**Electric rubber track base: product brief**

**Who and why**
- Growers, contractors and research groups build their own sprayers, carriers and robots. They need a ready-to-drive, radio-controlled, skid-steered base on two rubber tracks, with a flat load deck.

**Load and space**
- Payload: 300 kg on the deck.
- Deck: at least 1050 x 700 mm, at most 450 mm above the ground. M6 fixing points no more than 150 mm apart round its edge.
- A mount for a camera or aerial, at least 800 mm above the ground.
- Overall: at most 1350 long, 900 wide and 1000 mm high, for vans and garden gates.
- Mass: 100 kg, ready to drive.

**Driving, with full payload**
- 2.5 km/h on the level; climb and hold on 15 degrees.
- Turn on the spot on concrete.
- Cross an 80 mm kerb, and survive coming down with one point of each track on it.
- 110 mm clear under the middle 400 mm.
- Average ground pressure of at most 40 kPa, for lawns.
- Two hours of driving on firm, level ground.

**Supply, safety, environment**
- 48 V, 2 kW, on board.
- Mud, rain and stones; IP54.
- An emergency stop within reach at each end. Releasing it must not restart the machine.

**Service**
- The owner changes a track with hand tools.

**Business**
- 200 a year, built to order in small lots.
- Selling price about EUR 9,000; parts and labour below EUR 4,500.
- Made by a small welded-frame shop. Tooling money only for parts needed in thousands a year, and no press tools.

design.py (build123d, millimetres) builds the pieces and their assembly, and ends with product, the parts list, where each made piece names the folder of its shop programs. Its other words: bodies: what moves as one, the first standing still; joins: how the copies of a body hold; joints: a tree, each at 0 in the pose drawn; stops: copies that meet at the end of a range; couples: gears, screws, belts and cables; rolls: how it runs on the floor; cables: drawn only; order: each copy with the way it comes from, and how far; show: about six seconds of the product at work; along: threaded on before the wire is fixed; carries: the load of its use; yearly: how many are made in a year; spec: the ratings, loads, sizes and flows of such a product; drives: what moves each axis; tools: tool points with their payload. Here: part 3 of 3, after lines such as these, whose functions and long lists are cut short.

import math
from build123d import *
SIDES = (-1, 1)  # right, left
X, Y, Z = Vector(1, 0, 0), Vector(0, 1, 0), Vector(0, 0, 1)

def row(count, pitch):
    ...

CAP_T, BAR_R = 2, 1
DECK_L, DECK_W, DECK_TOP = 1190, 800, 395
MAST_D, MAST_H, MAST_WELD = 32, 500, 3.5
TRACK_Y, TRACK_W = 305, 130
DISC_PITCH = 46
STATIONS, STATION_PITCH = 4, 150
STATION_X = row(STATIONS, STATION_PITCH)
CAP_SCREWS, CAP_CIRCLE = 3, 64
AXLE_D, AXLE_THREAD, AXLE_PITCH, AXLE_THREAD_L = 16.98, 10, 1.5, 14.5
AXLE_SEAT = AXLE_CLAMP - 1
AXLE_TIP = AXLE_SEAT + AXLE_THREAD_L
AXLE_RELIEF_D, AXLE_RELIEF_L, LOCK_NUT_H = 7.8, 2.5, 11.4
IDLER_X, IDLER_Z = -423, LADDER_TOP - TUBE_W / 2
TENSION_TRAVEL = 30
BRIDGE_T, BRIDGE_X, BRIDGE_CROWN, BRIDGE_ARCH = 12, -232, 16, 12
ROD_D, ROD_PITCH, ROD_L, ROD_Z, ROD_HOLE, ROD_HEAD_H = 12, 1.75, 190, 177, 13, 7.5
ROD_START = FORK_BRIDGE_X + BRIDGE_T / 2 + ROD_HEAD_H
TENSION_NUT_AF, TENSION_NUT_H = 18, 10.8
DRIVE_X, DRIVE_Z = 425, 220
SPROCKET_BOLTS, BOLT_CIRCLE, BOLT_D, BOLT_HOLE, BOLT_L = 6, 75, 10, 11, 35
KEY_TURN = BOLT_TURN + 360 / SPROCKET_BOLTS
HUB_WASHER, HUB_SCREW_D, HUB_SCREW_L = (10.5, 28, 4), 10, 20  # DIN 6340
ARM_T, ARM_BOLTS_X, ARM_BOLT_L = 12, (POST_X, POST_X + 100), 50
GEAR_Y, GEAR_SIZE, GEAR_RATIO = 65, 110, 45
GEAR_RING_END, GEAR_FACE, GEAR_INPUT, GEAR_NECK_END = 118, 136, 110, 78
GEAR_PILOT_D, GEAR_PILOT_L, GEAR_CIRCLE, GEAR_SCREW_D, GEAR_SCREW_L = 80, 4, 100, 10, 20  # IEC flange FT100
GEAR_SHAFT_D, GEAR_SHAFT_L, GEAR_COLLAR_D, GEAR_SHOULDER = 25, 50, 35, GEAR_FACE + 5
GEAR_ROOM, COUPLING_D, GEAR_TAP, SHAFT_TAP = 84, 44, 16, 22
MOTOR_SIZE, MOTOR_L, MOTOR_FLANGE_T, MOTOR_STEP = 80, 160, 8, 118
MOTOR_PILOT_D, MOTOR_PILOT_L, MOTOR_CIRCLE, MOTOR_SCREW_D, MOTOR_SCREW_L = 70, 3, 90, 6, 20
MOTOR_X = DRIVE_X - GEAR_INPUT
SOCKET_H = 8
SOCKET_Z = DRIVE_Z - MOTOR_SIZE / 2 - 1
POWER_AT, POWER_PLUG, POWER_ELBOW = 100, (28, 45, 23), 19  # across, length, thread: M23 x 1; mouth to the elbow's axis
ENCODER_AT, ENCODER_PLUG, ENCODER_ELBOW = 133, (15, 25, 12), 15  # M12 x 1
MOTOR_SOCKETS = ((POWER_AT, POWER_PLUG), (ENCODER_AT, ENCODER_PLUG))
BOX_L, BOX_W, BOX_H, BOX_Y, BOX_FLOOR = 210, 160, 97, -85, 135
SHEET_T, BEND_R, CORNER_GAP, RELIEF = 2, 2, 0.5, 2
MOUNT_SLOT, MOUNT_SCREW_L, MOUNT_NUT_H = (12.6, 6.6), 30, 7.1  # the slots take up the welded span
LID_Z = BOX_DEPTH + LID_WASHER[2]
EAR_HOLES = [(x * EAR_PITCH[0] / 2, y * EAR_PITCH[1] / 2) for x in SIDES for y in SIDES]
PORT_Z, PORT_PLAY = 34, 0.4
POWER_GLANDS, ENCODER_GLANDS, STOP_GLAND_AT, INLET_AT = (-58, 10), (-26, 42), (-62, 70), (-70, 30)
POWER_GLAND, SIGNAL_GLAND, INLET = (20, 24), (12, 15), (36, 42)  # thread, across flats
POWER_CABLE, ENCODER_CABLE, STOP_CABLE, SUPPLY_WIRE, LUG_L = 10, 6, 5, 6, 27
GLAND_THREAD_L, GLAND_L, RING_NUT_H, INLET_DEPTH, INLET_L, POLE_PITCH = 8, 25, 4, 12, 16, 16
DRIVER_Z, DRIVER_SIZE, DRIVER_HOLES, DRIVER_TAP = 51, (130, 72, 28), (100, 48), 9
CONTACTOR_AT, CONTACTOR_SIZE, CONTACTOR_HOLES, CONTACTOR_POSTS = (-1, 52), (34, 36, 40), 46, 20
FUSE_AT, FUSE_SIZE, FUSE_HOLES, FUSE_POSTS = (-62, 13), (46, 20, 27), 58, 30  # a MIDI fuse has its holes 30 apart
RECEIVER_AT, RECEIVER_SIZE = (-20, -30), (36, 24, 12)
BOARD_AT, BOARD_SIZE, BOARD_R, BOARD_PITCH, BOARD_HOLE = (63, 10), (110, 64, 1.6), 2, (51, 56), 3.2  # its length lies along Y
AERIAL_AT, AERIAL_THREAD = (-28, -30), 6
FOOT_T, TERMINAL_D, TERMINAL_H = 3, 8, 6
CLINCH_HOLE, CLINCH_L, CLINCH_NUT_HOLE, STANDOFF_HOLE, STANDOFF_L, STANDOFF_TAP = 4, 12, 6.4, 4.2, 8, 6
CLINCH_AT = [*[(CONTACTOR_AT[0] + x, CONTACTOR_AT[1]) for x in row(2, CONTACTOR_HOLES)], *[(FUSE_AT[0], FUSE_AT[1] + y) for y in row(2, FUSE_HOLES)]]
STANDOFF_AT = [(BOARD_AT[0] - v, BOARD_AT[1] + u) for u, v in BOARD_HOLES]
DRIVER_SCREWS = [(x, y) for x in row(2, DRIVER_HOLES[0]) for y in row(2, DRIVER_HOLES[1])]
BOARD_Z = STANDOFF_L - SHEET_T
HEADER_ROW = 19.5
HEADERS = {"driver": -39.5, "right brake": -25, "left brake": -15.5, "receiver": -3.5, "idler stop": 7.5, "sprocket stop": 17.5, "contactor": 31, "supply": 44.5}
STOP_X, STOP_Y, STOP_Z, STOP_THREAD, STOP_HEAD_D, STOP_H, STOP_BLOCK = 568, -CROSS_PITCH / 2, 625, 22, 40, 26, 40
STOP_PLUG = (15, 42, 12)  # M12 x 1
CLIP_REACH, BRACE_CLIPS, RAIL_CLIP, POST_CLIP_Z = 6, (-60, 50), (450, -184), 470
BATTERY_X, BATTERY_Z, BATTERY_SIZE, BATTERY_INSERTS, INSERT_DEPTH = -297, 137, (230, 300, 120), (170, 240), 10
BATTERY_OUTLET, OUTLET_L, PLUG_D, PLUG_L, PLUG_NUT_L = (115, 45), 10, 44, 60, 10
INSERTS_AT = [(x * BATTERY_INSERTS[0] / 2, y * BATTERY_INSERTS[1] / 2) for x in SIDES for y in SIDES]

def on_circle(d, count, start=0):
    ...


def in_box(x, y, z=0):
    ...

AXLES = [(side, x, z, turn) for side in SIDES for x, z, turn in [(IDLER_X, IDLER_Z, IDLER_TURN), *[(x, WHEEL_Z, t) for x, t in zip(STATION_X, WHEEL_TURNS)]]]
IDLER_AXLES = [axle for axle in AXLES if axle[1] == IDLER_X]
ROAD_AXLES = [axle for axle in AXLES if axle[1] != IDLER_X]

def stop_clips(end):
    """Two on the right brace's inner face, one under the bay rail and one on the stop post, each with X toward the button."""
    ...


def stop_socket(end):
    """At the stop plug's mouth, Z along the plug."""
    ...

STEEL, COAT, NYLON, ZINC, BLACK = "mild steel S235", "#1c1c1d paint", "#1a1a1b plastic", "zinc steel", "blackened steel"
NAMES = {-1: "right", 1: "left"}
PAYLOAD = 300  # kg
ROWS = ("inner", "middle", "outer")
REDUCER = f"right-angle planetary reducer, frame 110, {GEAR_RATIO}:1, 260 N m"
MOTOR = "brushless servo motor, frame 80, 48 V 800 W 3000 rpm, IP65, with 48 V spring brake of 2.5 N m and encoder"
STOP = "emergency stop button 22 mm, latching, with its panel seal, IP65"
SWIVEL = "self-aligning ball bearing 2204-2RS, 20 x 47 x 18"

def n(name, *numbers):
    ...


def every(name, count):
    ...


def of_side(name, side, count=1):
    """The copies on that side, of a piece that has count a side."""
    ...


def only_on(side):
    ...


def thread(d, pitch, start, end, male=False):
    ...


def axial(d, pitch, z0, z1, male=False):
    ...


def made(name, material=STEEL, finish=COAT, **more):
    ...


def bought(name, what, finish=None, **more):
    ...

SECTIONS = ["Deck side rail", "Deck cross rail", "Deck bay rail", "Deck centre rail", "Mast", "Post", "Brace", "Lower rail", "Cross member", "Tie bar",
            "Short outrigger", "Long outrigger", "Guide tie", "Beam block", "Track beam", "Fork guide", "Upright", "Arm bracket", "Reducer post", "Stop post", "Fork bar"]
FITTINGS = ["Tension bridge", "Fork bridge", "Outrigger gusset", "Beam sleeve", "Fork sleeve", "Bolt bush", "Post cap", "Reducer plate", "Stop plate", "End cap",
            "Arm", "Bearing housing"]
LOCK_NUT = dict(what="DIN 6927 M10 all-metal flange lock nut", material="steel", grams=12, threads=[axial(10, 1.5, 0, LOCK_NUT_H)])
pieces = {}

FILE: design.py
for entry in [
    *[made(name, "structural steel S355") for name in SECTIONS],
    *[made(name) for name in FITTINGS],
    *[made(name, "PA6-GF30", NYLON) for name in ("Road wheel", "Idler", "Hub cap")],
    made("Sprocket", "PA6", NYLON),
    made("Axle", "steel C45", ZINC, threads=[axial(AXLE_THREAD, AXLE_PITCH, -AXLE_TIP, -AXLE_SEAT - AXLE_RELIEF_L, True)]),
    *[made(name, "free-cutting steel 11SMnPb30", BLACK) for name in ("Wheel spacer", "End washer")],
    made("Drive hub", "steel C45", BLACK),
    made("Stub axle", "steel C45", BLACK),
    *[made(name, "aluminium 5052-H32") for name in ("Control tray", "Control lid", "Box foot", "Battery cradle")],
    made("Lid gasket", "foam", "black rubber"),
    made("Stop board", "FR4", "green plastic"),

    bought("Mast weld", "MIG filler wire G3Si1", COAT, material=STEEL, grams=8),
    bought("Track", "rubber track 130 x 60 x 40, steel cord belt with steel inserts", "#232324 rubber", material="rubber NR", grams=6200),
    bought("Tension rod", f"ISO4017 M{ROD_D}x{ROD_L}", BLACK),
    bought("Tension nut", "ISO4032 M12", BLACK),
    *[bought(f"Wheel bearing {ring}", "BEARING 6203") for ring in ("inner", "outer")],
    *[bought(f"Arm bearing {ring}", SWIVEL, BLACK, material="steel", grams=grams) for ring, grams in (("inner", 45), ("outer", 95))],
    bought("Wheel circlip", "circlip DIN 472 40 x 1.75", BLACK, material="spring steel", grams=5, flexible=True),
    bought("Axle nut", finish=ZINC, **LOCK_NUT),
    bought("Arm nut", finish=ZINC, **LOCK_NUT),
    bought("Arm bolt", f"ISO4017 M{BOLT_D}x{ARM_BOLT_L}", BLACK),
    bought("Arm washer", "washer DIN 7349 10.5 x 25 x 4", ZINC, material="steel", grams=13),
    bought("Cap screw", "TAPPING 4.8x16", ZINC),
    bought("Hub washer", "washer DIN 6340 10.5 x 28 x 4", BLACK, material="steel", grams=16),
    bought("Hub screw", f"ISO4762 M{HUB_SCREW_D}x{HUB_SCREW_L}", BLACK),
    bought("Sprocket bolt", "ISO4017 M10x35", ZINC),
    bought("End screw", "ISO7380 M6x16", ZINC),
    bought("Reducer screw", "ISO4762 M10x20", BLACK),
    bought("Motor screw", "ISO4762 M6x20", BLACK),
    bought("Output key", "parallel key DIN 6885 A 8 x 7 x 40", "steel", material="steel", grams=17),
    bought("Motor key", "parallel key DIN 6885 A 6 x 6 x 25", "steel", material="steel", grams=7),

    bought("Bevel housing", REDUCER, "#3d3b3a paint", material="aluminium", grams=2000),
    bought("Gear ring", REDUCER, "steel", material="steel", grams=1750),
    bought("Output flange", REDUCER, COAT, material="steel", grams=1600,
           threads=[thread(GEAR_SCREW_D, 1.5, (x, GEAR_FACE, z), (x, GEAR_FACE - GEAR_TAP, z)) for x, z in on_circle(GEAR_CIRCLE, 4, 45)]),
    bought("Motor adapter", REDUCER, "aluminium", material="aluminium", grams=1200,
           threads=[thread(MOTOR_SCREW_D, 1, (-GEAR_INPUT, y, z), (GEAR_TAP - GEAR_INPUT, y, z)) for y, z in on_circle(MOTOR_CIRCLE, 4, 45)]),
    bought("Output shaft", REDUCER, "steel", material="steel", grams=2200,
           threads=[axial(HUB_SCREW_D, 1.5, GEAR_SHOULDER + GEAR_SHAFT_L, GEAR_SHOULDER + GEAR_SHAFT_L - SHAFT_TAP)]),
    bought("Input shaft", REDUCER, "steel", material="steel", grams=800),
    bought("Motor stator", MOTOR, COAT, material="aluminium", grams=2600,
           threads=[thread(d, 1, (0, -MOTOR_SIZE / 2 - SOCKET_H, -at), (0, SOCKET_Z - DRIVE_Z, -at), True) for at, (_, _, d) in MOTOR_SOCKETS]),
    bought("Motor rotor", MOTOR, "steel", material="steel", grams=900),
    bought("Power plug", "keyed angled motor plug M23, 30 A, 40 A peak, with two brake poles, IP67", NYLON, material="PA6", grams=70,
           threads=[axial(POWER_PLUG[2], 1, 0, SOCKET_H - 1)]),
    bought("Encoder plug", "keyed angled encoder plug M12, 12 poles, shielded, IP67", NYLON, material="PA6", grams=20,
           threads=[axial(ENCODER_PLUG[2], 1, 0, SOCKET_H - 1)]),

    bought("Box screw", f"ISO7380 M5x{MOUNT_SCREW_L}", BLACK),
    bought("Box nut", "DIN 6926 M5 flange lock nut", ZINC, material="steel", grams=2, threads=[axial(5, 0.8, 0, MOUNT_NUT_H)]),
    bought("Lid screw", "ISO7380 M5x12", BLACK),
    bought("Lid washer", "washer DIN 7349 5.3 x 15 x 2", BLACK, material="steel", grams=2.4),
    bought("Clinch nut", "CLINCH M5"),
    *[bought(f"{hand} corner seal", "silicone seam sealant", "black rubber", material="silicone", grams=1) for hand in ("Right", "Left")],
    bought("Clinch stud", f"STUD M{CLINCH_HOLE}x{CLINCH_L}"),
    bought("Unit nut", "ISO10511 M4"),
    bought("Standoff", "blind self-clinching standoff M3 x 8", ZINC, material="steel", grams=0.5, threads=[axial(3, 0.5, STANDOFF_L, STANDOFF_L - STANDOFF_TAP)]),
    bought("Board screw", "ISO4762 M3x6"),
    bought("Motor driver", "two-channel brushless motor driver 48 V, 2 x 25 A, 2 x 35 A peak, radio and enable inputs", "aluminium", material="aluminium", grams=320,
           threads=[thread(4, 0.7, (x, y, 0), (x, y, DRIVER_TAP)) for x, y in DRIVER_SCREWS]),
    bought("Heat sink", "extruded heat sink 192 x 68 x 40, 0.8 K/W", "black anodised aluminium", material="aluminium", grams=380),
    bought("Driver screw", "ISO4762 M4x14", BLACK),
    bought("Contactor", "DC contactor 100 A, 48 V coil 4 W, with a normally closed mirror contact", NYLON, material="PA6", grams=150),
    bought("Main fuse", "MIDI fuse 70 A 58 V in its holder", "#c0281e plastic", material="PA6", grams=35),
    bought("Receiver", "radio receiver 2.4 GHz, 5 V 0.1 A, failsafe, with a pulsed start contact 60 V 2 A", "#2b5fa8 plastic", material="ABS", grams=12),
    *[bought(f"{use} gland", f"cable gland M{d} with its O-ring seal, IP68", NYLON, material="PA6", grams=d / 2, threads=[axial(d, 1.5, 0, -GLAND_THREAD_L, True)])
      for use, (d, _) in (("Power", POWER_GLAND), ("Encoder", SIGNAL_GLAND), ("Stop", SIGNAL_GLAND))],
    *[bought(f"{use} nut", f"lock nut M{d} x 1.5", NYLON, material="PA6", grams=2, threads=[axial(d, 1.5, 0, RING_NUT_H)])
      for use, (d, _) in (("Power gland", POWER_GLAND), ("Encoder gland", SIGNAL_GLAND), ("Stop gland", SIGNAL_GLAND), ("Socket", INLET))],
    bought("Battery socket", "keyed two-pole supply socket 60 V 100 A, M36, with its O-ring seal, IP67", NYLON, material="PA6", grams=65,
           threads=[axial(INLET[0], 1.5, 0, -INLET_DEPTH, True), axial(INLET[0], 1.5, INLET_L, INLET_L - PLUG_NUT_L, True)]),
    bought("Stop button", STOP, "#c0281e plastic", material="PA6", grams=25, threads=[axial(STOP_THREAD, 1, 0, -12, True)]),
    bought("Stop contact", "sealed contact block for a 22 mm stop button, normally closed, 60 V 3 A, M12 socket, IP67", NYLON, material="PA6", grams=50,
           threads=[axial(STOP_THREAD, 1, 0, -12),
                    thread(STOP_PLUG[2], 1, (STOP_BLOCK / 2 + SOCKET_H, 0, -STOP_BLOCK / 2), (STOP_BLOCK / 2 + 1, 0, -STOP_BLOCK / 2), True)]),
    bought("Stop plug", "keyed plug M12, 4 poles, 60 V 4 A, IP67", NYLON, material="PA6", grams=15, threads=[axial(STOP_PLUG[2], 1, 0, SOCKET_H - 1)]),
    bought("Aerial", "stub aerial 2.4 GHz, sealed M6 bulkhead", NYLON, material="ABS", grams=6, threads=[axial(AERIAL_THREAD, 1, 0, -9, True)]),
    bought("Aerial nut", "ISO4035 M6"),
    bought("Battery", "lithium battery 48 V 40 Ah, IP65, with BMS protection 100 A, fuse, thermistor, handle, isolating switch and charging socket", COAT,
           material="aluminium", grams=12000, threads=[thread(6, 1, (x, y, 0), (x, y, INSERT_DEPTH)) for x, y in INSERTS_AT]),
    bought("Battery screw", "ISO7380 M6x10", BLACK),
    bought("Battery plug", "keyed two-pole supply plug 60 V 100 A, IP67", NYLON, material="PA6", grams=100, threads=[axial(INLET[0], 1.5, -PLUG_NUT_L, 0)]),
    bought("Cable clip", "self-adhesive cable clip", NYLON, material="PA6", grams=3),
]:
    pieces.update(entry)

bodies, joints, couples, stops, drives, joins, order = {"frame": []}, [], [], [], [], [], []


def put(names, way=Z, travel=60, **more):
    return {"put": list(names), "from": list(way), "travel": travel, **more}


def put_along(names, *moves):
    return {"put": list(names), "path": [list(move) for move in moves]}


def weld(piece, *others):
    """MIG fillets; those of the bolt bushes are dressed flush."""
    joins.extend([piece, other, "weld"] for other in others)


# The frame is one weldment, built up from the track beams
for side in SIDES:
    one = only_on(side)
    rail, side_rail, cross_rails = one("Lower rail"), one("Deck side rail"), every("Deck cross rail", 4)
    beam_pair, guides, blocks = (of_side(name, side, 2) for name in ("Track beam", "Fork guide", "Beam block"))
    for beam, guide, block in zip(beam_pair, guides, blocks):
        weld(beam, guide, block)
        weld(guide, one("Guide tie"), one("Tension bridge"))
        weld(block, one("Long outrigger"))
    weld(one("Short outrigger"), guides[0], rail)
    weld(one("Outrigger gusset"), one("Short outrigger"), guides[0], beam_pair[0])
    weld(rail, one("Long outrigger"), "Tie bar-1", *every("Cross member", 2), one("Reducer post"), one("Reducer plate"))
    weld(one("Reducer post"), one("Reducer plate"), one("Post cap"))
    weld(one("Upright"), one("Long outrigger"), one("Arm bracket"), of_side("Bolt bush", side, 2)[0])
    weld(one("Arm bracket"), of_side("Bolt bush", side, 2)[1])
    weld(side_rail, *cross_rails)
    for k, end in enumerate(SIDES):
        post, brace, bay_rail, cap = (f"{name}-{2 * k + (side > 0) + 1}" for name in ("Post", "Brace", "Deck bay rail", "End cap"))
        weld(post, rail, f"Cross member-{k + 1}", cross_rails[k + 1], brace)
        weld(bay_rail, brace, *cross_rails[2 * k:2 * k + 2])
        weld(side_rail, cap)
    for k, beam in enumerate(beam_pair):
        weld(beam, *of_side("Beam sleeve", side, 2 * STATIONS)[k::2])
        weld(beam, *n("End cap", *[5 + 4 * (side > 0) + 2 * k + end for end in (0, 1)]))
    for k, tube in enumerate(("Tie bar-1", rail, one("Long outrigger"), one("Upright"), one("Arm bracket"))):
        weld(tube, f"End cap-{13 + 2 * k + (side > 0)}")
weld("Deck centre rail-1", *n("Deck cross rail", 2, 3))
weld("Mast-1", "Deck cross rail-2", "Mast weld-1")
weld("Stop post-1", "Deck cross rail-1", "End cap-23", "Stop plate-1")
weld("Stop post-2", "Deck cross rail-4", "End cap-24", "Stop plate-2")

order += [
    put(every("Track beam", 4)),
    *[put(of_side("Beam sleeve", side, 2 * STATIONS)[k::2], side * way * Y, 30) for side in SIDES for k, way in enumerate(SIDES)],
    put(every("Fork guide", 4) + every("Beam block", 4)),
    put(n("End cap", 5, 7, 9, 11), -X), put(n("End cap", 6, 8, 10, 12), X),
    put(every("Guide tie", 2) + every("Long outrigger", 2) + every("Short outrigger", 2)),
    put(every("Outrigger gusset", 2), -Z),
    put(every("Tension bridge", 2)),
    put(every("Lower rail", 2)),
    put(every("Cross member", 2) + ["Tie bar-1"]),
    put(n("End cap", 13, 17), -Y), put(n("End cap", 14, 18), Y), put(n("End cap", 15, 16), X),
    put(every("Upright", 2) + every("Reducer post", 2)),
    put(n("End cap", 19, 20) + every("Post cap", 2)),
    put(every("Arm bracket", 2) + every("Reducer plate", 2)),
    put(n("End cap", 21, 22), X),
    put(n("Bolt bush", 1, 2), -Y), put(n("Bolt bush", 3, 4), Y),
    put(every("Post", 4)),
    put(n("Deck cross rail", 2, 3)),
    put(every("Deck side rail", 2) + ["Deck centre rail-1"] + every("Deck bay rail", 4)),
    put(n("Deck cross rail", 1, 4)),
    put(n("Brace", 1, 3), -Y), put(n("Brace", 2, 4), Y),
    put(n("End cap", 1, 2), -X), put(n("End cap", 3, 4), X),
    put(["Mast-1"]), {"put": ["Mast weld-1"], "in_place": "poured"},  # the bead is laid by the torch
    put(every("Stop post", 2)),
    put(n("End cap", 23, 24)),
    put(["Stop plate-1"], X), put(["Stop plate-2"], -X),
]

# Wheels: each disc turns on its own bearing, and the axle clamps the inner rings and spacers to the welded sleeves
# The axle nuts are tightened to 20 N m: the thread's relief doesn't bear an M10 bolt's torque
axle_steps, motor_steps = [], []
for a, (side, x, z, _) in enumerate(AXLES):
    is_idler, out = x == IDLER_X, side * Y
    piece, sleeve_piece, rank = ("Idler", "Fork sleeve", IDLER_AXLES.index(AXLES[a])) if is_idler else ("Road wheel", "Beam sleeve", ROAD_AXLES.index(AXLES[a]))
    station = f"{NAMES[side]} " + ("idler" if is_idler else f"wheel {STATION_X.index(x) + 1}")
    carrier = f"{NAMES[side]} fork" if is_idler else "frame"
    sleeves, spacers = n(sleeve_piece, 2 * rank + 1, 2 * rank + 2), n("Wheel spacer", 2 * a + 1, 2 * a + 2)
    bodies.setdefault(carrier, []).extend([f"Axle-{a + 1}", f"Axle nut-{a + 1}", *sleeves, *spacers])
    steps, covers = [], []
    for k, where in enumerate(ROWS):
        name, disc, way = f"{station} {where}", f"{piece}-{3 * rank + k + 1}", out if k else -out
        inner, outer, clip = (f"{part}-{3 * a + k + 1}" for part in ("Wheel bearing inner", "Wheel bearing outer", "Wheel circlip"))
        bodies[carrier].append(inner)
        bodies[name] = [disc, outer, clip]
        joints.append({"name": name, "type": "hinge", "on": carrier, "moves": name, "at": [x, side * (TRACK_Y + (k - 1) * DISC_PITCH), z], "axis": list(Y)})
        couples.append({"follows": name, "drive": f"{NAMES[side]} sprocket", "between": [disc, *of_side("Sprocket", side)], "belt": of_side("Track", side)[0]})
        joins += [[outer, disc, "press"], [clip, disc, "snap"]]
        steps.append({"group": name, "steps": [put([disc]), put([inner, outer], way, 30), put([clip], way, 20)]})
        if where == "middle":
            steps[-1]["steps"] += [put(spacers[:1], -out, 20), put(spacers[1:], out, 20)]  # a dummy pin keeps them until the axle pushes it out
        else:
            cap = 2 * a + k // 2 + 1
            screws = n("Cap screw", *range(CAP_SCREWS * (cap - 1) + 1, CAP_SCREWS * cap + 1))
            bodies[name] += [f"Hub cap-{cap}", *screws]
            covers += [put([f"Hub cap-{cap}"], way, 14), put(screws, way, 80)]
    steps += [
        put([f"@{station} middle"], -Z, 150), put_along([f"@{station} inner"], -5 * out, -150 * Z), put([f"@{station} outer"], out, 40),
        put([f"Axle-{a + 1}"], out, 140), put([f"Axle nut-{a + 1}"], -out, 20), *covers,
    ]
    axle_steps.append(steps)

for side in SIDES:
    one = only_on(side)
    label, out = NAMES[side], side * Y
    fork, sprocket, rotor = f"{label} fork", f"{label} sprocket", f"{label} rotor"
    idler_steps, *road_steps = axle_steps[:STATIONS + 1] if side < 0 else axle_steps[STATIONS + 1:]
    order += [step for steps in road_steps for step in steps]

    # Tensioner: a nut with its lock nut on each side of the bridge walks the rod along, and the track holds the fork against the rod's head
    bars, sleeves, nuts = of_side("Fork bar", side, 2), of_side("Fork sleeve", side, 2), of_side("Tension nut", side, 4)
    rod, pushing, backing = f"{label} rod", f"{label} pushing nuts", f"{label} backing nuts"
    bodies[fork] += [*bars, one("Fork bridge")]
    bodies[rod], bodies[pushing], bodies[backing] = [one("Tension rod")], nuts[:2], nuts[2:]
    weld(one("Fork bridge"), *bars)
    for bar, sleeve_copy in zip(bars, sleeves):
        weld(bar, sleeve_copy)
    turns = 360 / ROD_PITCH
    free_thread = BRIDGE_X - BRIDGE_T / 2 - 2 * TENSION_NUT_H - ROD_START
    along_rod = {"at": [BRIDGE_X, side * TRACK_Y, ROD_Z], "axis": list(X)}
    on_rod = {"type": "screw", "on": rod, **along_rod, "pitch": ROD_PITCH}
    slackened = {pushing: -TENSION_TRAVEL * turns}
    # The taut track ends the slide at 0; with the backing nuts run back, the fork follows a track that has stretched for 20 more
    joints += [
        {"name": rod, "type": "slide", "on": "frame", "moves": rod, **along_rod, "range": [0, TENSION_TRAVEL], "after": slackened,
         "holds_by": [nuts[0], one("Tension bridge")]},
        {"name": f"{label} tension", "type": "slide", "on": "frame", "moves": fork, "at": [IDLER_X, side * TRACK_Y, IDLER_Z], "axis": list(X),
         "range": [0, TENSION_TRAVEL], "after": {**slackened, rod: TENSION_TRAVEL}, "holds_by": [one("Fork bridge"), one("Tension rod")]},
        {"name": pushing, "moves": pushing, **on_rod, "range": [-free_thread * turns, 0]},
        {"name": backing, "moves": backing, **on_rod, "range": [0, (ROD_START + ROD_L - BRIDGE_X) * turns], "comes_out": True},
    ]
    stops += [{"joint": rod, "at": 0, "between": [nuts[2], one("Tension bridge")]},
              {"joint": rod, "at": TENSION_TRAVEL, "between": [nuts[0], one("Tension bridge")]},
              {"joint": f"{label} tension", "at": 0, "between": [of_side("Idler", side, len(ROWS))[1], one("Track")]},
              {"joint": f"{label} tension", "at": TENSION_TRAVEL, "between": [one("Fork bridge"), of_side("Fork guide", side, 2)[0]]},
              {"joint": pushing, "at": -free_thread * turns, "between": [nuts[1], one("Tension rod")]}]
    order += [
        {"group": rod, "steps": [put([one("Tension rod")]), put(nuts[1:2], X, 160), put(nuts[:1], X, 150)]},
        put([f"@{rod}"], -X, 200),
        {"group": fork, "steps": [put([one("Fork bridge")]), put(bars, -Z), put(sleeves[:1], -out, 30), put(sleeves[1:], out, 30), *idler_steps]},
        put([f"@{fork}"], -X, 300),
    ]

    # Drive: motor, key, reducer, key, hub, bolts, sprocket, track. All screws in tapped metal go in with thread locker.
    case = [one(name) for name in ("Bevel housing", "Gear ring", "Output flange", "Motor adapter")]
    bolts = of_side("Sprocket bolt", side, SPROCKET_BOLTS)
    bodies[sprocket] = [*[one(name) for name in ("Output shaft", "Output key", "Drive hub", "Hub washer", "Hub screw", "Sprocket", "Stub axle",
                                                 "Arm bearing inner", "End washer", "End screw")], *bolts]
    bodies[rotor] = [one(name) for name in ("Motor rotor", "Motor key", "Input shaft")]
    joints += [
        {"name": sprocket, "type": "hinge", "on": "frame", "moves": sprocket, "at": [DRIVE_X, side * TRACK_Y, DRIVE_Z], "axis": list(Y)},
        {"name": rotor, "type": "hinge", "on": "frame", "moves": rotor, "at": [MOTOR_X, side * GEAR_Y, DRIVE_Z], "axis": list(X)},
    ]
    couples.append({"follows": rotor, "drive": sprocket, "ratio": side * GEAR_RATIO, "between": [one("Input shaft"), one("Output shaft")], "unit": True})
    # 2.55 N m at 20 A, 4.45 N m at the driver's 35 A; the reducer passes 88%. A pivot turn on concrete with the payload takes 90 N m.
    drives.append({"joint": sprocket, "by": [one("Motor stator"), one("Motor rotor")], "rated": 100, "peak": 175, "speed": 400, "brake": True})
    weld(one("Arm"), one("Bearing housing"))
    order += [
        put_along([*case, one("Output shaft"), one("Input shaft")], -12 * out, 200 * X),
        put(of_side("Reducer screw", side, 4), out, 25),
        put([one("Output key")], X.rotate(Axis.Y, -KEY_TURN), 20), put([one("Drive hub")], out, 120),
        put([one("Hub washer")], out), put([one("Hub screw")], out),
        # With the fork right in and the sprocket lying loose in its loop, the track has 150 of slack, and takes 98 to pass the wheels.
        put([one("Sprocket")], out), {"put": [one("Track")], "in_place": "wound"},
        put([one("Stub axle")], out, 100), put(bolts, out, 50),
        put([one("Arm bearing inner"), one("Arm bearing outer")], out, 30), put([one("End washer")], out, 20), put([one("End screw")], out, 25),
        # The arm settles on the bearing before its bolts are tightened; the track is tensioned last
        {"group": f"{label} arm", "steps": [put([one("Arm")]), put([one("Bearing housing")], X)]},
        put([f"@{label} arm"], out, 40), put(of_side("Arm washer", side, 2), out, 20), put(of_side("Arm bolt", side, 2), out), put(of_side("Arm nut", side, 2), -out, 25),
        put(nuts[2:3], X, 125), put(nuts[3:], X, 115),
    ]
    motor_steps += [
        {"group": f"{label} motor", "steps": [put([one("Motor stator"), one("Motor rotor")]), put([one("Motor key")], Z, 20)]},
        put([f"@{label} motor"], -X, 80), put(of_side("Motor screw", side, 4), -X, 200),
    ]

# The control box is built, wired and tested on the bench; its leads end in plugs, so it comes out as one
clinched = every("Clinch stud", len(CLINCH_AT)) + every("Standoff", len(STANDOFF_AT)) + every("Clinch nut", len(EAR_HOLES))
seals = every("Right corner seal", 2) + every("Left corner seal", 2)
clips = every("Cable clip", 2 * (len(BRACE_CLIPS) + 2))
joins += [[name, "Control tray-1", "weld"] for name in every("Box foot", 2)]  # TIG
joins += [[name, "Control tray-1", "press"] for name in clinched]
joins += [[name, "Control tray-1", "glue"] for name in ["Receiver-1", "Heat sink-1", *seals]]  # the sink's conductive adhesive also seals its screw holes
joins += [[name, "Control lid-1", "glue"] for name in ["Lid gasket-1", *every("Lid washer", 4)]]
joins += [[clip, tube, "glue"] for clip, tube in zip(clips, ["Brace-1", "Brace-1", "Deck bay rail-1", "Stop post-1",
                                                             "Brace-3", "Brace-3", "Deck bay rail-3", "Stop post-2"])]
order += [
    *motor_steps,
    {"group": "control box", "steps": [
        put(["Control tray-1"]), put(["Box foot-1"], -X, 20), put(["Box foot-2"], X, 20), put(clinched, -Z, 20),
        {"put": seals, "in_place": "poured"},  # the sealant is laid from a gun
        put(every("Power gland", 2) + every("Encoder gland", 2) + ["Stop gland-2"], X, 20), put(["Stop gland-1"], -X, 20), put(["Battery socket-1"], Y, 20),
        put_along(every("Power gland nut", 2) + every("Encoder gland nut", 2), -8 * X, 100 * Z),
        *[put_along([f"Stop gland nut-{k + 1}"], -8 * end * X, 100 * Z) for k, end in enumerate(SIDES)], put_along(["Socket nut-1"], -12 * Y, 100 * Z),
        put(["Contactor-1", "Main fuse-1", "Receiver-1", "Stop board-1"], Z, 100),
        put(every("Unit nut", len(CLINCH_AT)) + every("Board screw", len(STANDOFF_AT)), Z, 100),
        put(["Heat sink-1"], -Y, 20), put(["Motor driver-1"], Z, 100), put(every("Driver screw", len(DRIVER_SCREWS)), -Y),
        {"group": "lid", "steps": [put(["Control lid-1"]), put(["Aerial-1"], Z, 20), put(["Aerial nut-1"], -Z, 20),
                                   put(["Lid gasket-1"], -Z, 40), put(every("Lid washer", 4), -Z, 20)]},
        put(["@lid"], Z, 20), put(every("Lid screw", 4), Z, 20)]},
    put_along(["@control box"], 25 * Z, 105 * Y, -800 * X),
    put(every("Power plug", 2) + every("Encoder plug", 2), -Z, 15),
    put_along(["Battery cradle-1"], 16 * Z, -450 * X),
    put(every("Box screw", 8), -Z, 40), put(n("Box nut", 5, 6, 7, 8), Z, 12), put_along(n("Box nut", 1, 2), 12 * Z, -80 * X, 300 * Z),
    put_along(["Box nut-3"], 12 * Z, 40 * X, 300 * Z), put_along(["Box nut-4"], 12 * Z, 43 * Y, 40 * X, 300 * Z),
    put(["Battery-1"], Z, 300), put(every("Battery screw", 4), -Z, 20), put(["Battery plug-1"], Y, 30),
    *[step for k, end in enumerate(SIDES) for step in (put([f"Stop button-{k + 1}"], end * X, 20), put([f"Stop contact-{k + 1}"], -end * X, 20))],
    put(every("Stop plug", 2), -Z, 15),
    put(clips[0::4] + clips[1::4], Y, 20), put(clips[2::4], -Z, 20), put(clips[3:4], X, 20), put(clips[7:], -X, 20),
]


def cable(d, colour, *points):
    return {"d": d, "finish": f"{colour} rubber", "through": [["frame", list(at), list(Vector(way).normalized())] for at, way in points]}


def boxed(*points):
    return [(in_box(*at), way) for at, way in points]


def wire(d, colour, *points):
    """A lead inside the control box, in the box's coordinates."""
    return cable(d, colour, *boxed(*points))


def from_header(name, rise=6, pin=0):
    """Straight up out of its plug on the stop board."""
    return [((BOARD_AT[0] - HEADER_ROW, BOARD_AT[1] + HEADERS[name] + pin, BOARD_Z + BOARD_SIZE[2] + z), Z) for z in (0, rise)]


def through_gland(end, y, z):
    return [((end * (BOX_L / 2 + x), y, z), end * X) for x in (-GLAND_THREAD_L, GLAND_L)]


def along_lug(post, way):
    """From a terminal post to the end of its tube lug."""
    return [(tuple(Vector(post) + way * length), way) for length in (TERMINAL_D / 2, LUG_L)]


def backward(points):
    return [(at, -Vector(way)) for at, way in reversed(points)]


def to_motor(d, terminal, gland_y, side, plug, *way):
    """From the driver through its gland, over the cross member and into the angled plug under the motor."""
    at, (_, length, _), elbow = plug
    return cable(d, "black", *boxed(terminal, *through_gland(1, gland_y, PORT_Z)), *way, ((MOTOR_X - at, side * GEAR_Y - length, SOCKET_Z - elbow), Y))


def to_stop(end, name, *inside):
    """From the stop board through its gland, up the right brace, under the bay rail and up the stop post to the button's plug."""
    *on_brace, on_rail, on_post = [(tuple((clip * Pos(0, 0, CLIP_REACH)).position), Plane(clip).x_dir) for clip in stop_clips(end)]
    return cable(STOP_CABLE, "black", *boxed(*from_header(name, 36), *inside, *through_gland(end, *STOP_GLAND_AT)),
                 ((end * 174, -159, 212), (end * 6, -3, 2)), *on_brace, ((end * 385, -176, 367), end * X), on_rail,
                 ((end * 548, -94, 345), Y), ((end * 548, STOP_Y, 385), Z), on_post,
                 (tuple((stop_socket(end) * Pos(0, 0, STOP_PLUG[1])).position), Z))


def battery_lead(rise):
    """Over the cross member and round into the plug."""
    y, z = BATTERY_OUTLET[0], BATTERY_Z + BATTERY_OUTLET[1] + rise
    plug = in_box(INLET_AT[0], BOX_W / 2 + INLET_L + PLUG_L, INLET_AT[1] + rise)
    return cable(SUPPLY_WIRE, "black", ((BATTERY_X + BATTERY_SIZE[0] / 2 + OUTLET_L, y, z), X), ((plug[0] - (y - plug[1]), y, (z + plug[2]) / 2), X), (plug, -Y))


DRIVER_FACE, DRIVER_END = SHEET_T - BOX_W / 2 + DRIVER_SIZE[2], DRIVER_SIZE[0] / 2
MINUS, PLUS = [(INLET_AT[0] + x, BOX_W / 2 - INLET_DEPTH, INLET_AT[1]) for x in row(2, POLE_PITCH)]
FUSE_OUT, FUSE_IN = [(FUSE_AT[0], FUSE_AT[1] + y, FUSE_SIZE[2] + TERMINAL_H / 2) for y in row(2, FUSE_POSTS)]
CONTACTOR_IN, CONTACTOR_OUT = [(CONTACTOR_AT[0] + x, CONTACTOR_AT[1], CONTACTOR_SIZE[2] + TERMINAL_H / 2) for x in row(2, CONTACTOR_POSTS)]

POWER, ENCODER = (POWER_AT, POWER_PLUG, POWER_ELBOW), (ENCODER_AT, ENCODER_PLUG, ENCODER_ELBOW)

# 48 V, 42 A, 68 A peak (70 A fuse): the 40 Ah battery, through its switch, the 100 A plug, main fuse and contactor to the driver, in 10 mm2.
# 48 V, 0.7 A (2 A fuse): from the main fuse to the stop board; through both stop buttons and the run relay it feeds the contactor coil (0.1 A) and the brakes.
# 5 V, 0.5 A: the stop board's 100 V converter, for the receiver (0.1 A) and the driver's enable input.
# Motors: driver channels 1 and 2 (25 A, 35 A peak), each by a cable of 3 x 4 mm2 and 2 x 0.5 mm2. The driver ramps at 2 m/s2, and loses 60 W into its sink.
# Brakes (0.25 A each): the stop board's MOSFETs, on the driver's release signals, by its spare terminals and the thin cores of the motor cables.
# Encoders: the driver's 5 V inputs, by shielded cables. Receiver: the driver's radio input; without a signal the driver stops.
# Stop buttons, in series: either drops the run relay, the contactor, the driver's enable and both brakes, whatever the driver does.
# Start: releasing a button starts nothing. The transmitter's start key picks up the run relay, through the contactor's mirror contact, so not if that has welded.
# The relay holds itself and charges the driver through 33 ohms; within 3 V of the battery the driver closes the contactor.
# Braking downhill charges the battery, whose charger stops at 90%; at 57 V the driver lets go and sets the brakes.
cables = [
    *[battery_lead(k * SUPPLY_WIRE / 2) for k in SIDES],
    wire(SUPPLY_WIRE, "red", (PLUS, -Y), *backward(along_lug(FUSE_IN, Y))),
    wire(SUPPLY_WIRE, "red", *along_lug(FUSE_OUT, X), *backward(along_lug(CONTACTOR_IN, -Y))),
    wire(SUPPLY_WIRE, "red", *along_lug(CONTACTOR_OUT, -Y), ((CONTACTOR_OUT[0], DRIVER_FACE, CONTACTOR_OUT[2]), -Y)),
    wire(SUPPLY_WIRE, "black", (MINUS, -Y), ((-90, -38, INLET_AT[1]), -Y), ((-DRIVER_END, -64, INLET_AT[1]), X)),
    wire(2, "red", ((*FUSE_OUT[:2], FUSE_SIZE[2] + TERMINAL_H), Z), ((-40, 12, 56), (3, 2, 0)), ((24, 52, 56), X), *backward(from_header("supply", 28, -2))),
    wire(2, "black", ((*MINUS[:2], INLET_AT[1] + 5), -Y), ((-74, 54, 48), (1, 0, 3)), ((-56, 56, 56), X), ((24, 57, 56), X), *backward(from_header("supply", 28, 2))),
    wire(4, "blue", *from_header("contactor", pin=-1), ((CONTACTOR_AT[0] + CONTACTOR_SIZE[0] / 2, 42, 32), -X)),
    wire(2, "red", *from_header("contactor", 14, 5), *backward(along_lug(CONTACTOR_OUT, X))[1:]),
    wire(4, "grey", *from_header("driver"), ((BOARD_AT[0] - HEADER_ROW, DRIVER_FACE, 30), -Y)),
    wire(3, "grey", *from_header("right brake"), ((33, DRIVER_FACE, 38), -Y)),
    wire(3, "grey", *from_header("left brake"), ((24, DRIVER_FACE, 38), -Y)),
    wire(3, "grey", *from_header("receiver"), ((18, -8, 32), (-5, -3, 0)), ((-8, -24, RECEIVER_SIZE[2]), -Z)),
    wire(3, "grey", ((RECEIVER_AT[0] + RECEIVER_SIZE[0] / 2, RECEIVER_AT[1], 7), X), ((18, DRIVER_FACE, 21), -Y)),
    wire(2, "black", ((*AERIAL_AT, RECEIVER_SIZE[2]), Z), ((*AERIAL_AT, LID_Z + SHEET_T - 9), Z)),
    to_stop(-1, "idler stop", ((20, 8, STOP_GLAND_AT[1]), (-2, -1, 0)), ((-66, -41, STOP_GLAND_AT[1]), (-1, -1, 0))),
    to_stop(1, "sprocket stop", ((54, 4, STOP_GLAND_AT[1]), (1, -3, 0)), ((70, -42, STOP_GLAND_AT[1]), (1, -2, 0))),
    to_motor(POWER_CABLE, ((DRIVER_END, POWER_GLANDS[0], PORT_Z), X), POWER_GLANDS[0], -1, POWER, ((180, BOX_Y + POWER_GLANDS[0], 164), X)),
    to_motor(POWER_CABLE, ((47, DRIVER_FACE, 52), Y), POWER_GLANDS[1], 1, POWER, ((178, -44, 166), (1, 1, 0))),
    to_motor(ENCODER_CABLE, ((58, DRIVER_FACE, 42), Y), ENCODER_GLANDS[0], -1, ENCODER, ((160, BOX_Y + ENCODER_GLANDS[0], 167), X)),
    to_motor(ENCODER_CABLE, ((36, DRIVER_FACE, 52), Y), ENCODER_GLANDS[1], 1, ENCODER),
]

product = {
    "name": "Rubber track robot chassis",
    "yearly": 200,
    "pieces": pieces,
    "bodies": bodies,
    "joins": joins,
    "joints": joints,
    "stops": stops,
    "couples": couples,
    "drives": drives,
    "rolls": {"along": list(X), "wheels": [[f"{NAMES[side]} wheel 1 outer", of_side("Road wheel", side, 3 * STATIONS)[2]] for side in SIDES],
              "driven_by": "right wheel 1 outer"},
    "tools": [{"on": "Deck centre rail-1", "at": [0, 0, DECK_TOP], "payload_kg": PAYLOAD}],
    "cables": cables,
    "order": order,
    "carries": [{"on": every("Deck cross rail", 4) + every("Deck bay rail", 4) + ["Deck centre rail-1"], "newtons": 10 * PAYLOAD}],
    "show": [
        {"move": {"right sprocket": 450, "left sprocket": 450}, "seconds": 3},
        {"move": {"right sprocket": 0, "left sprocket": 0}, "seconds": 3},
    ],
    "spec": {"size": [DECK_L + 2 * CAP_T, DECK_W, DECK_TOP + MAST_H], "grams": 100000, "volts": 48, "watts": 2000, "ip": 54},
}
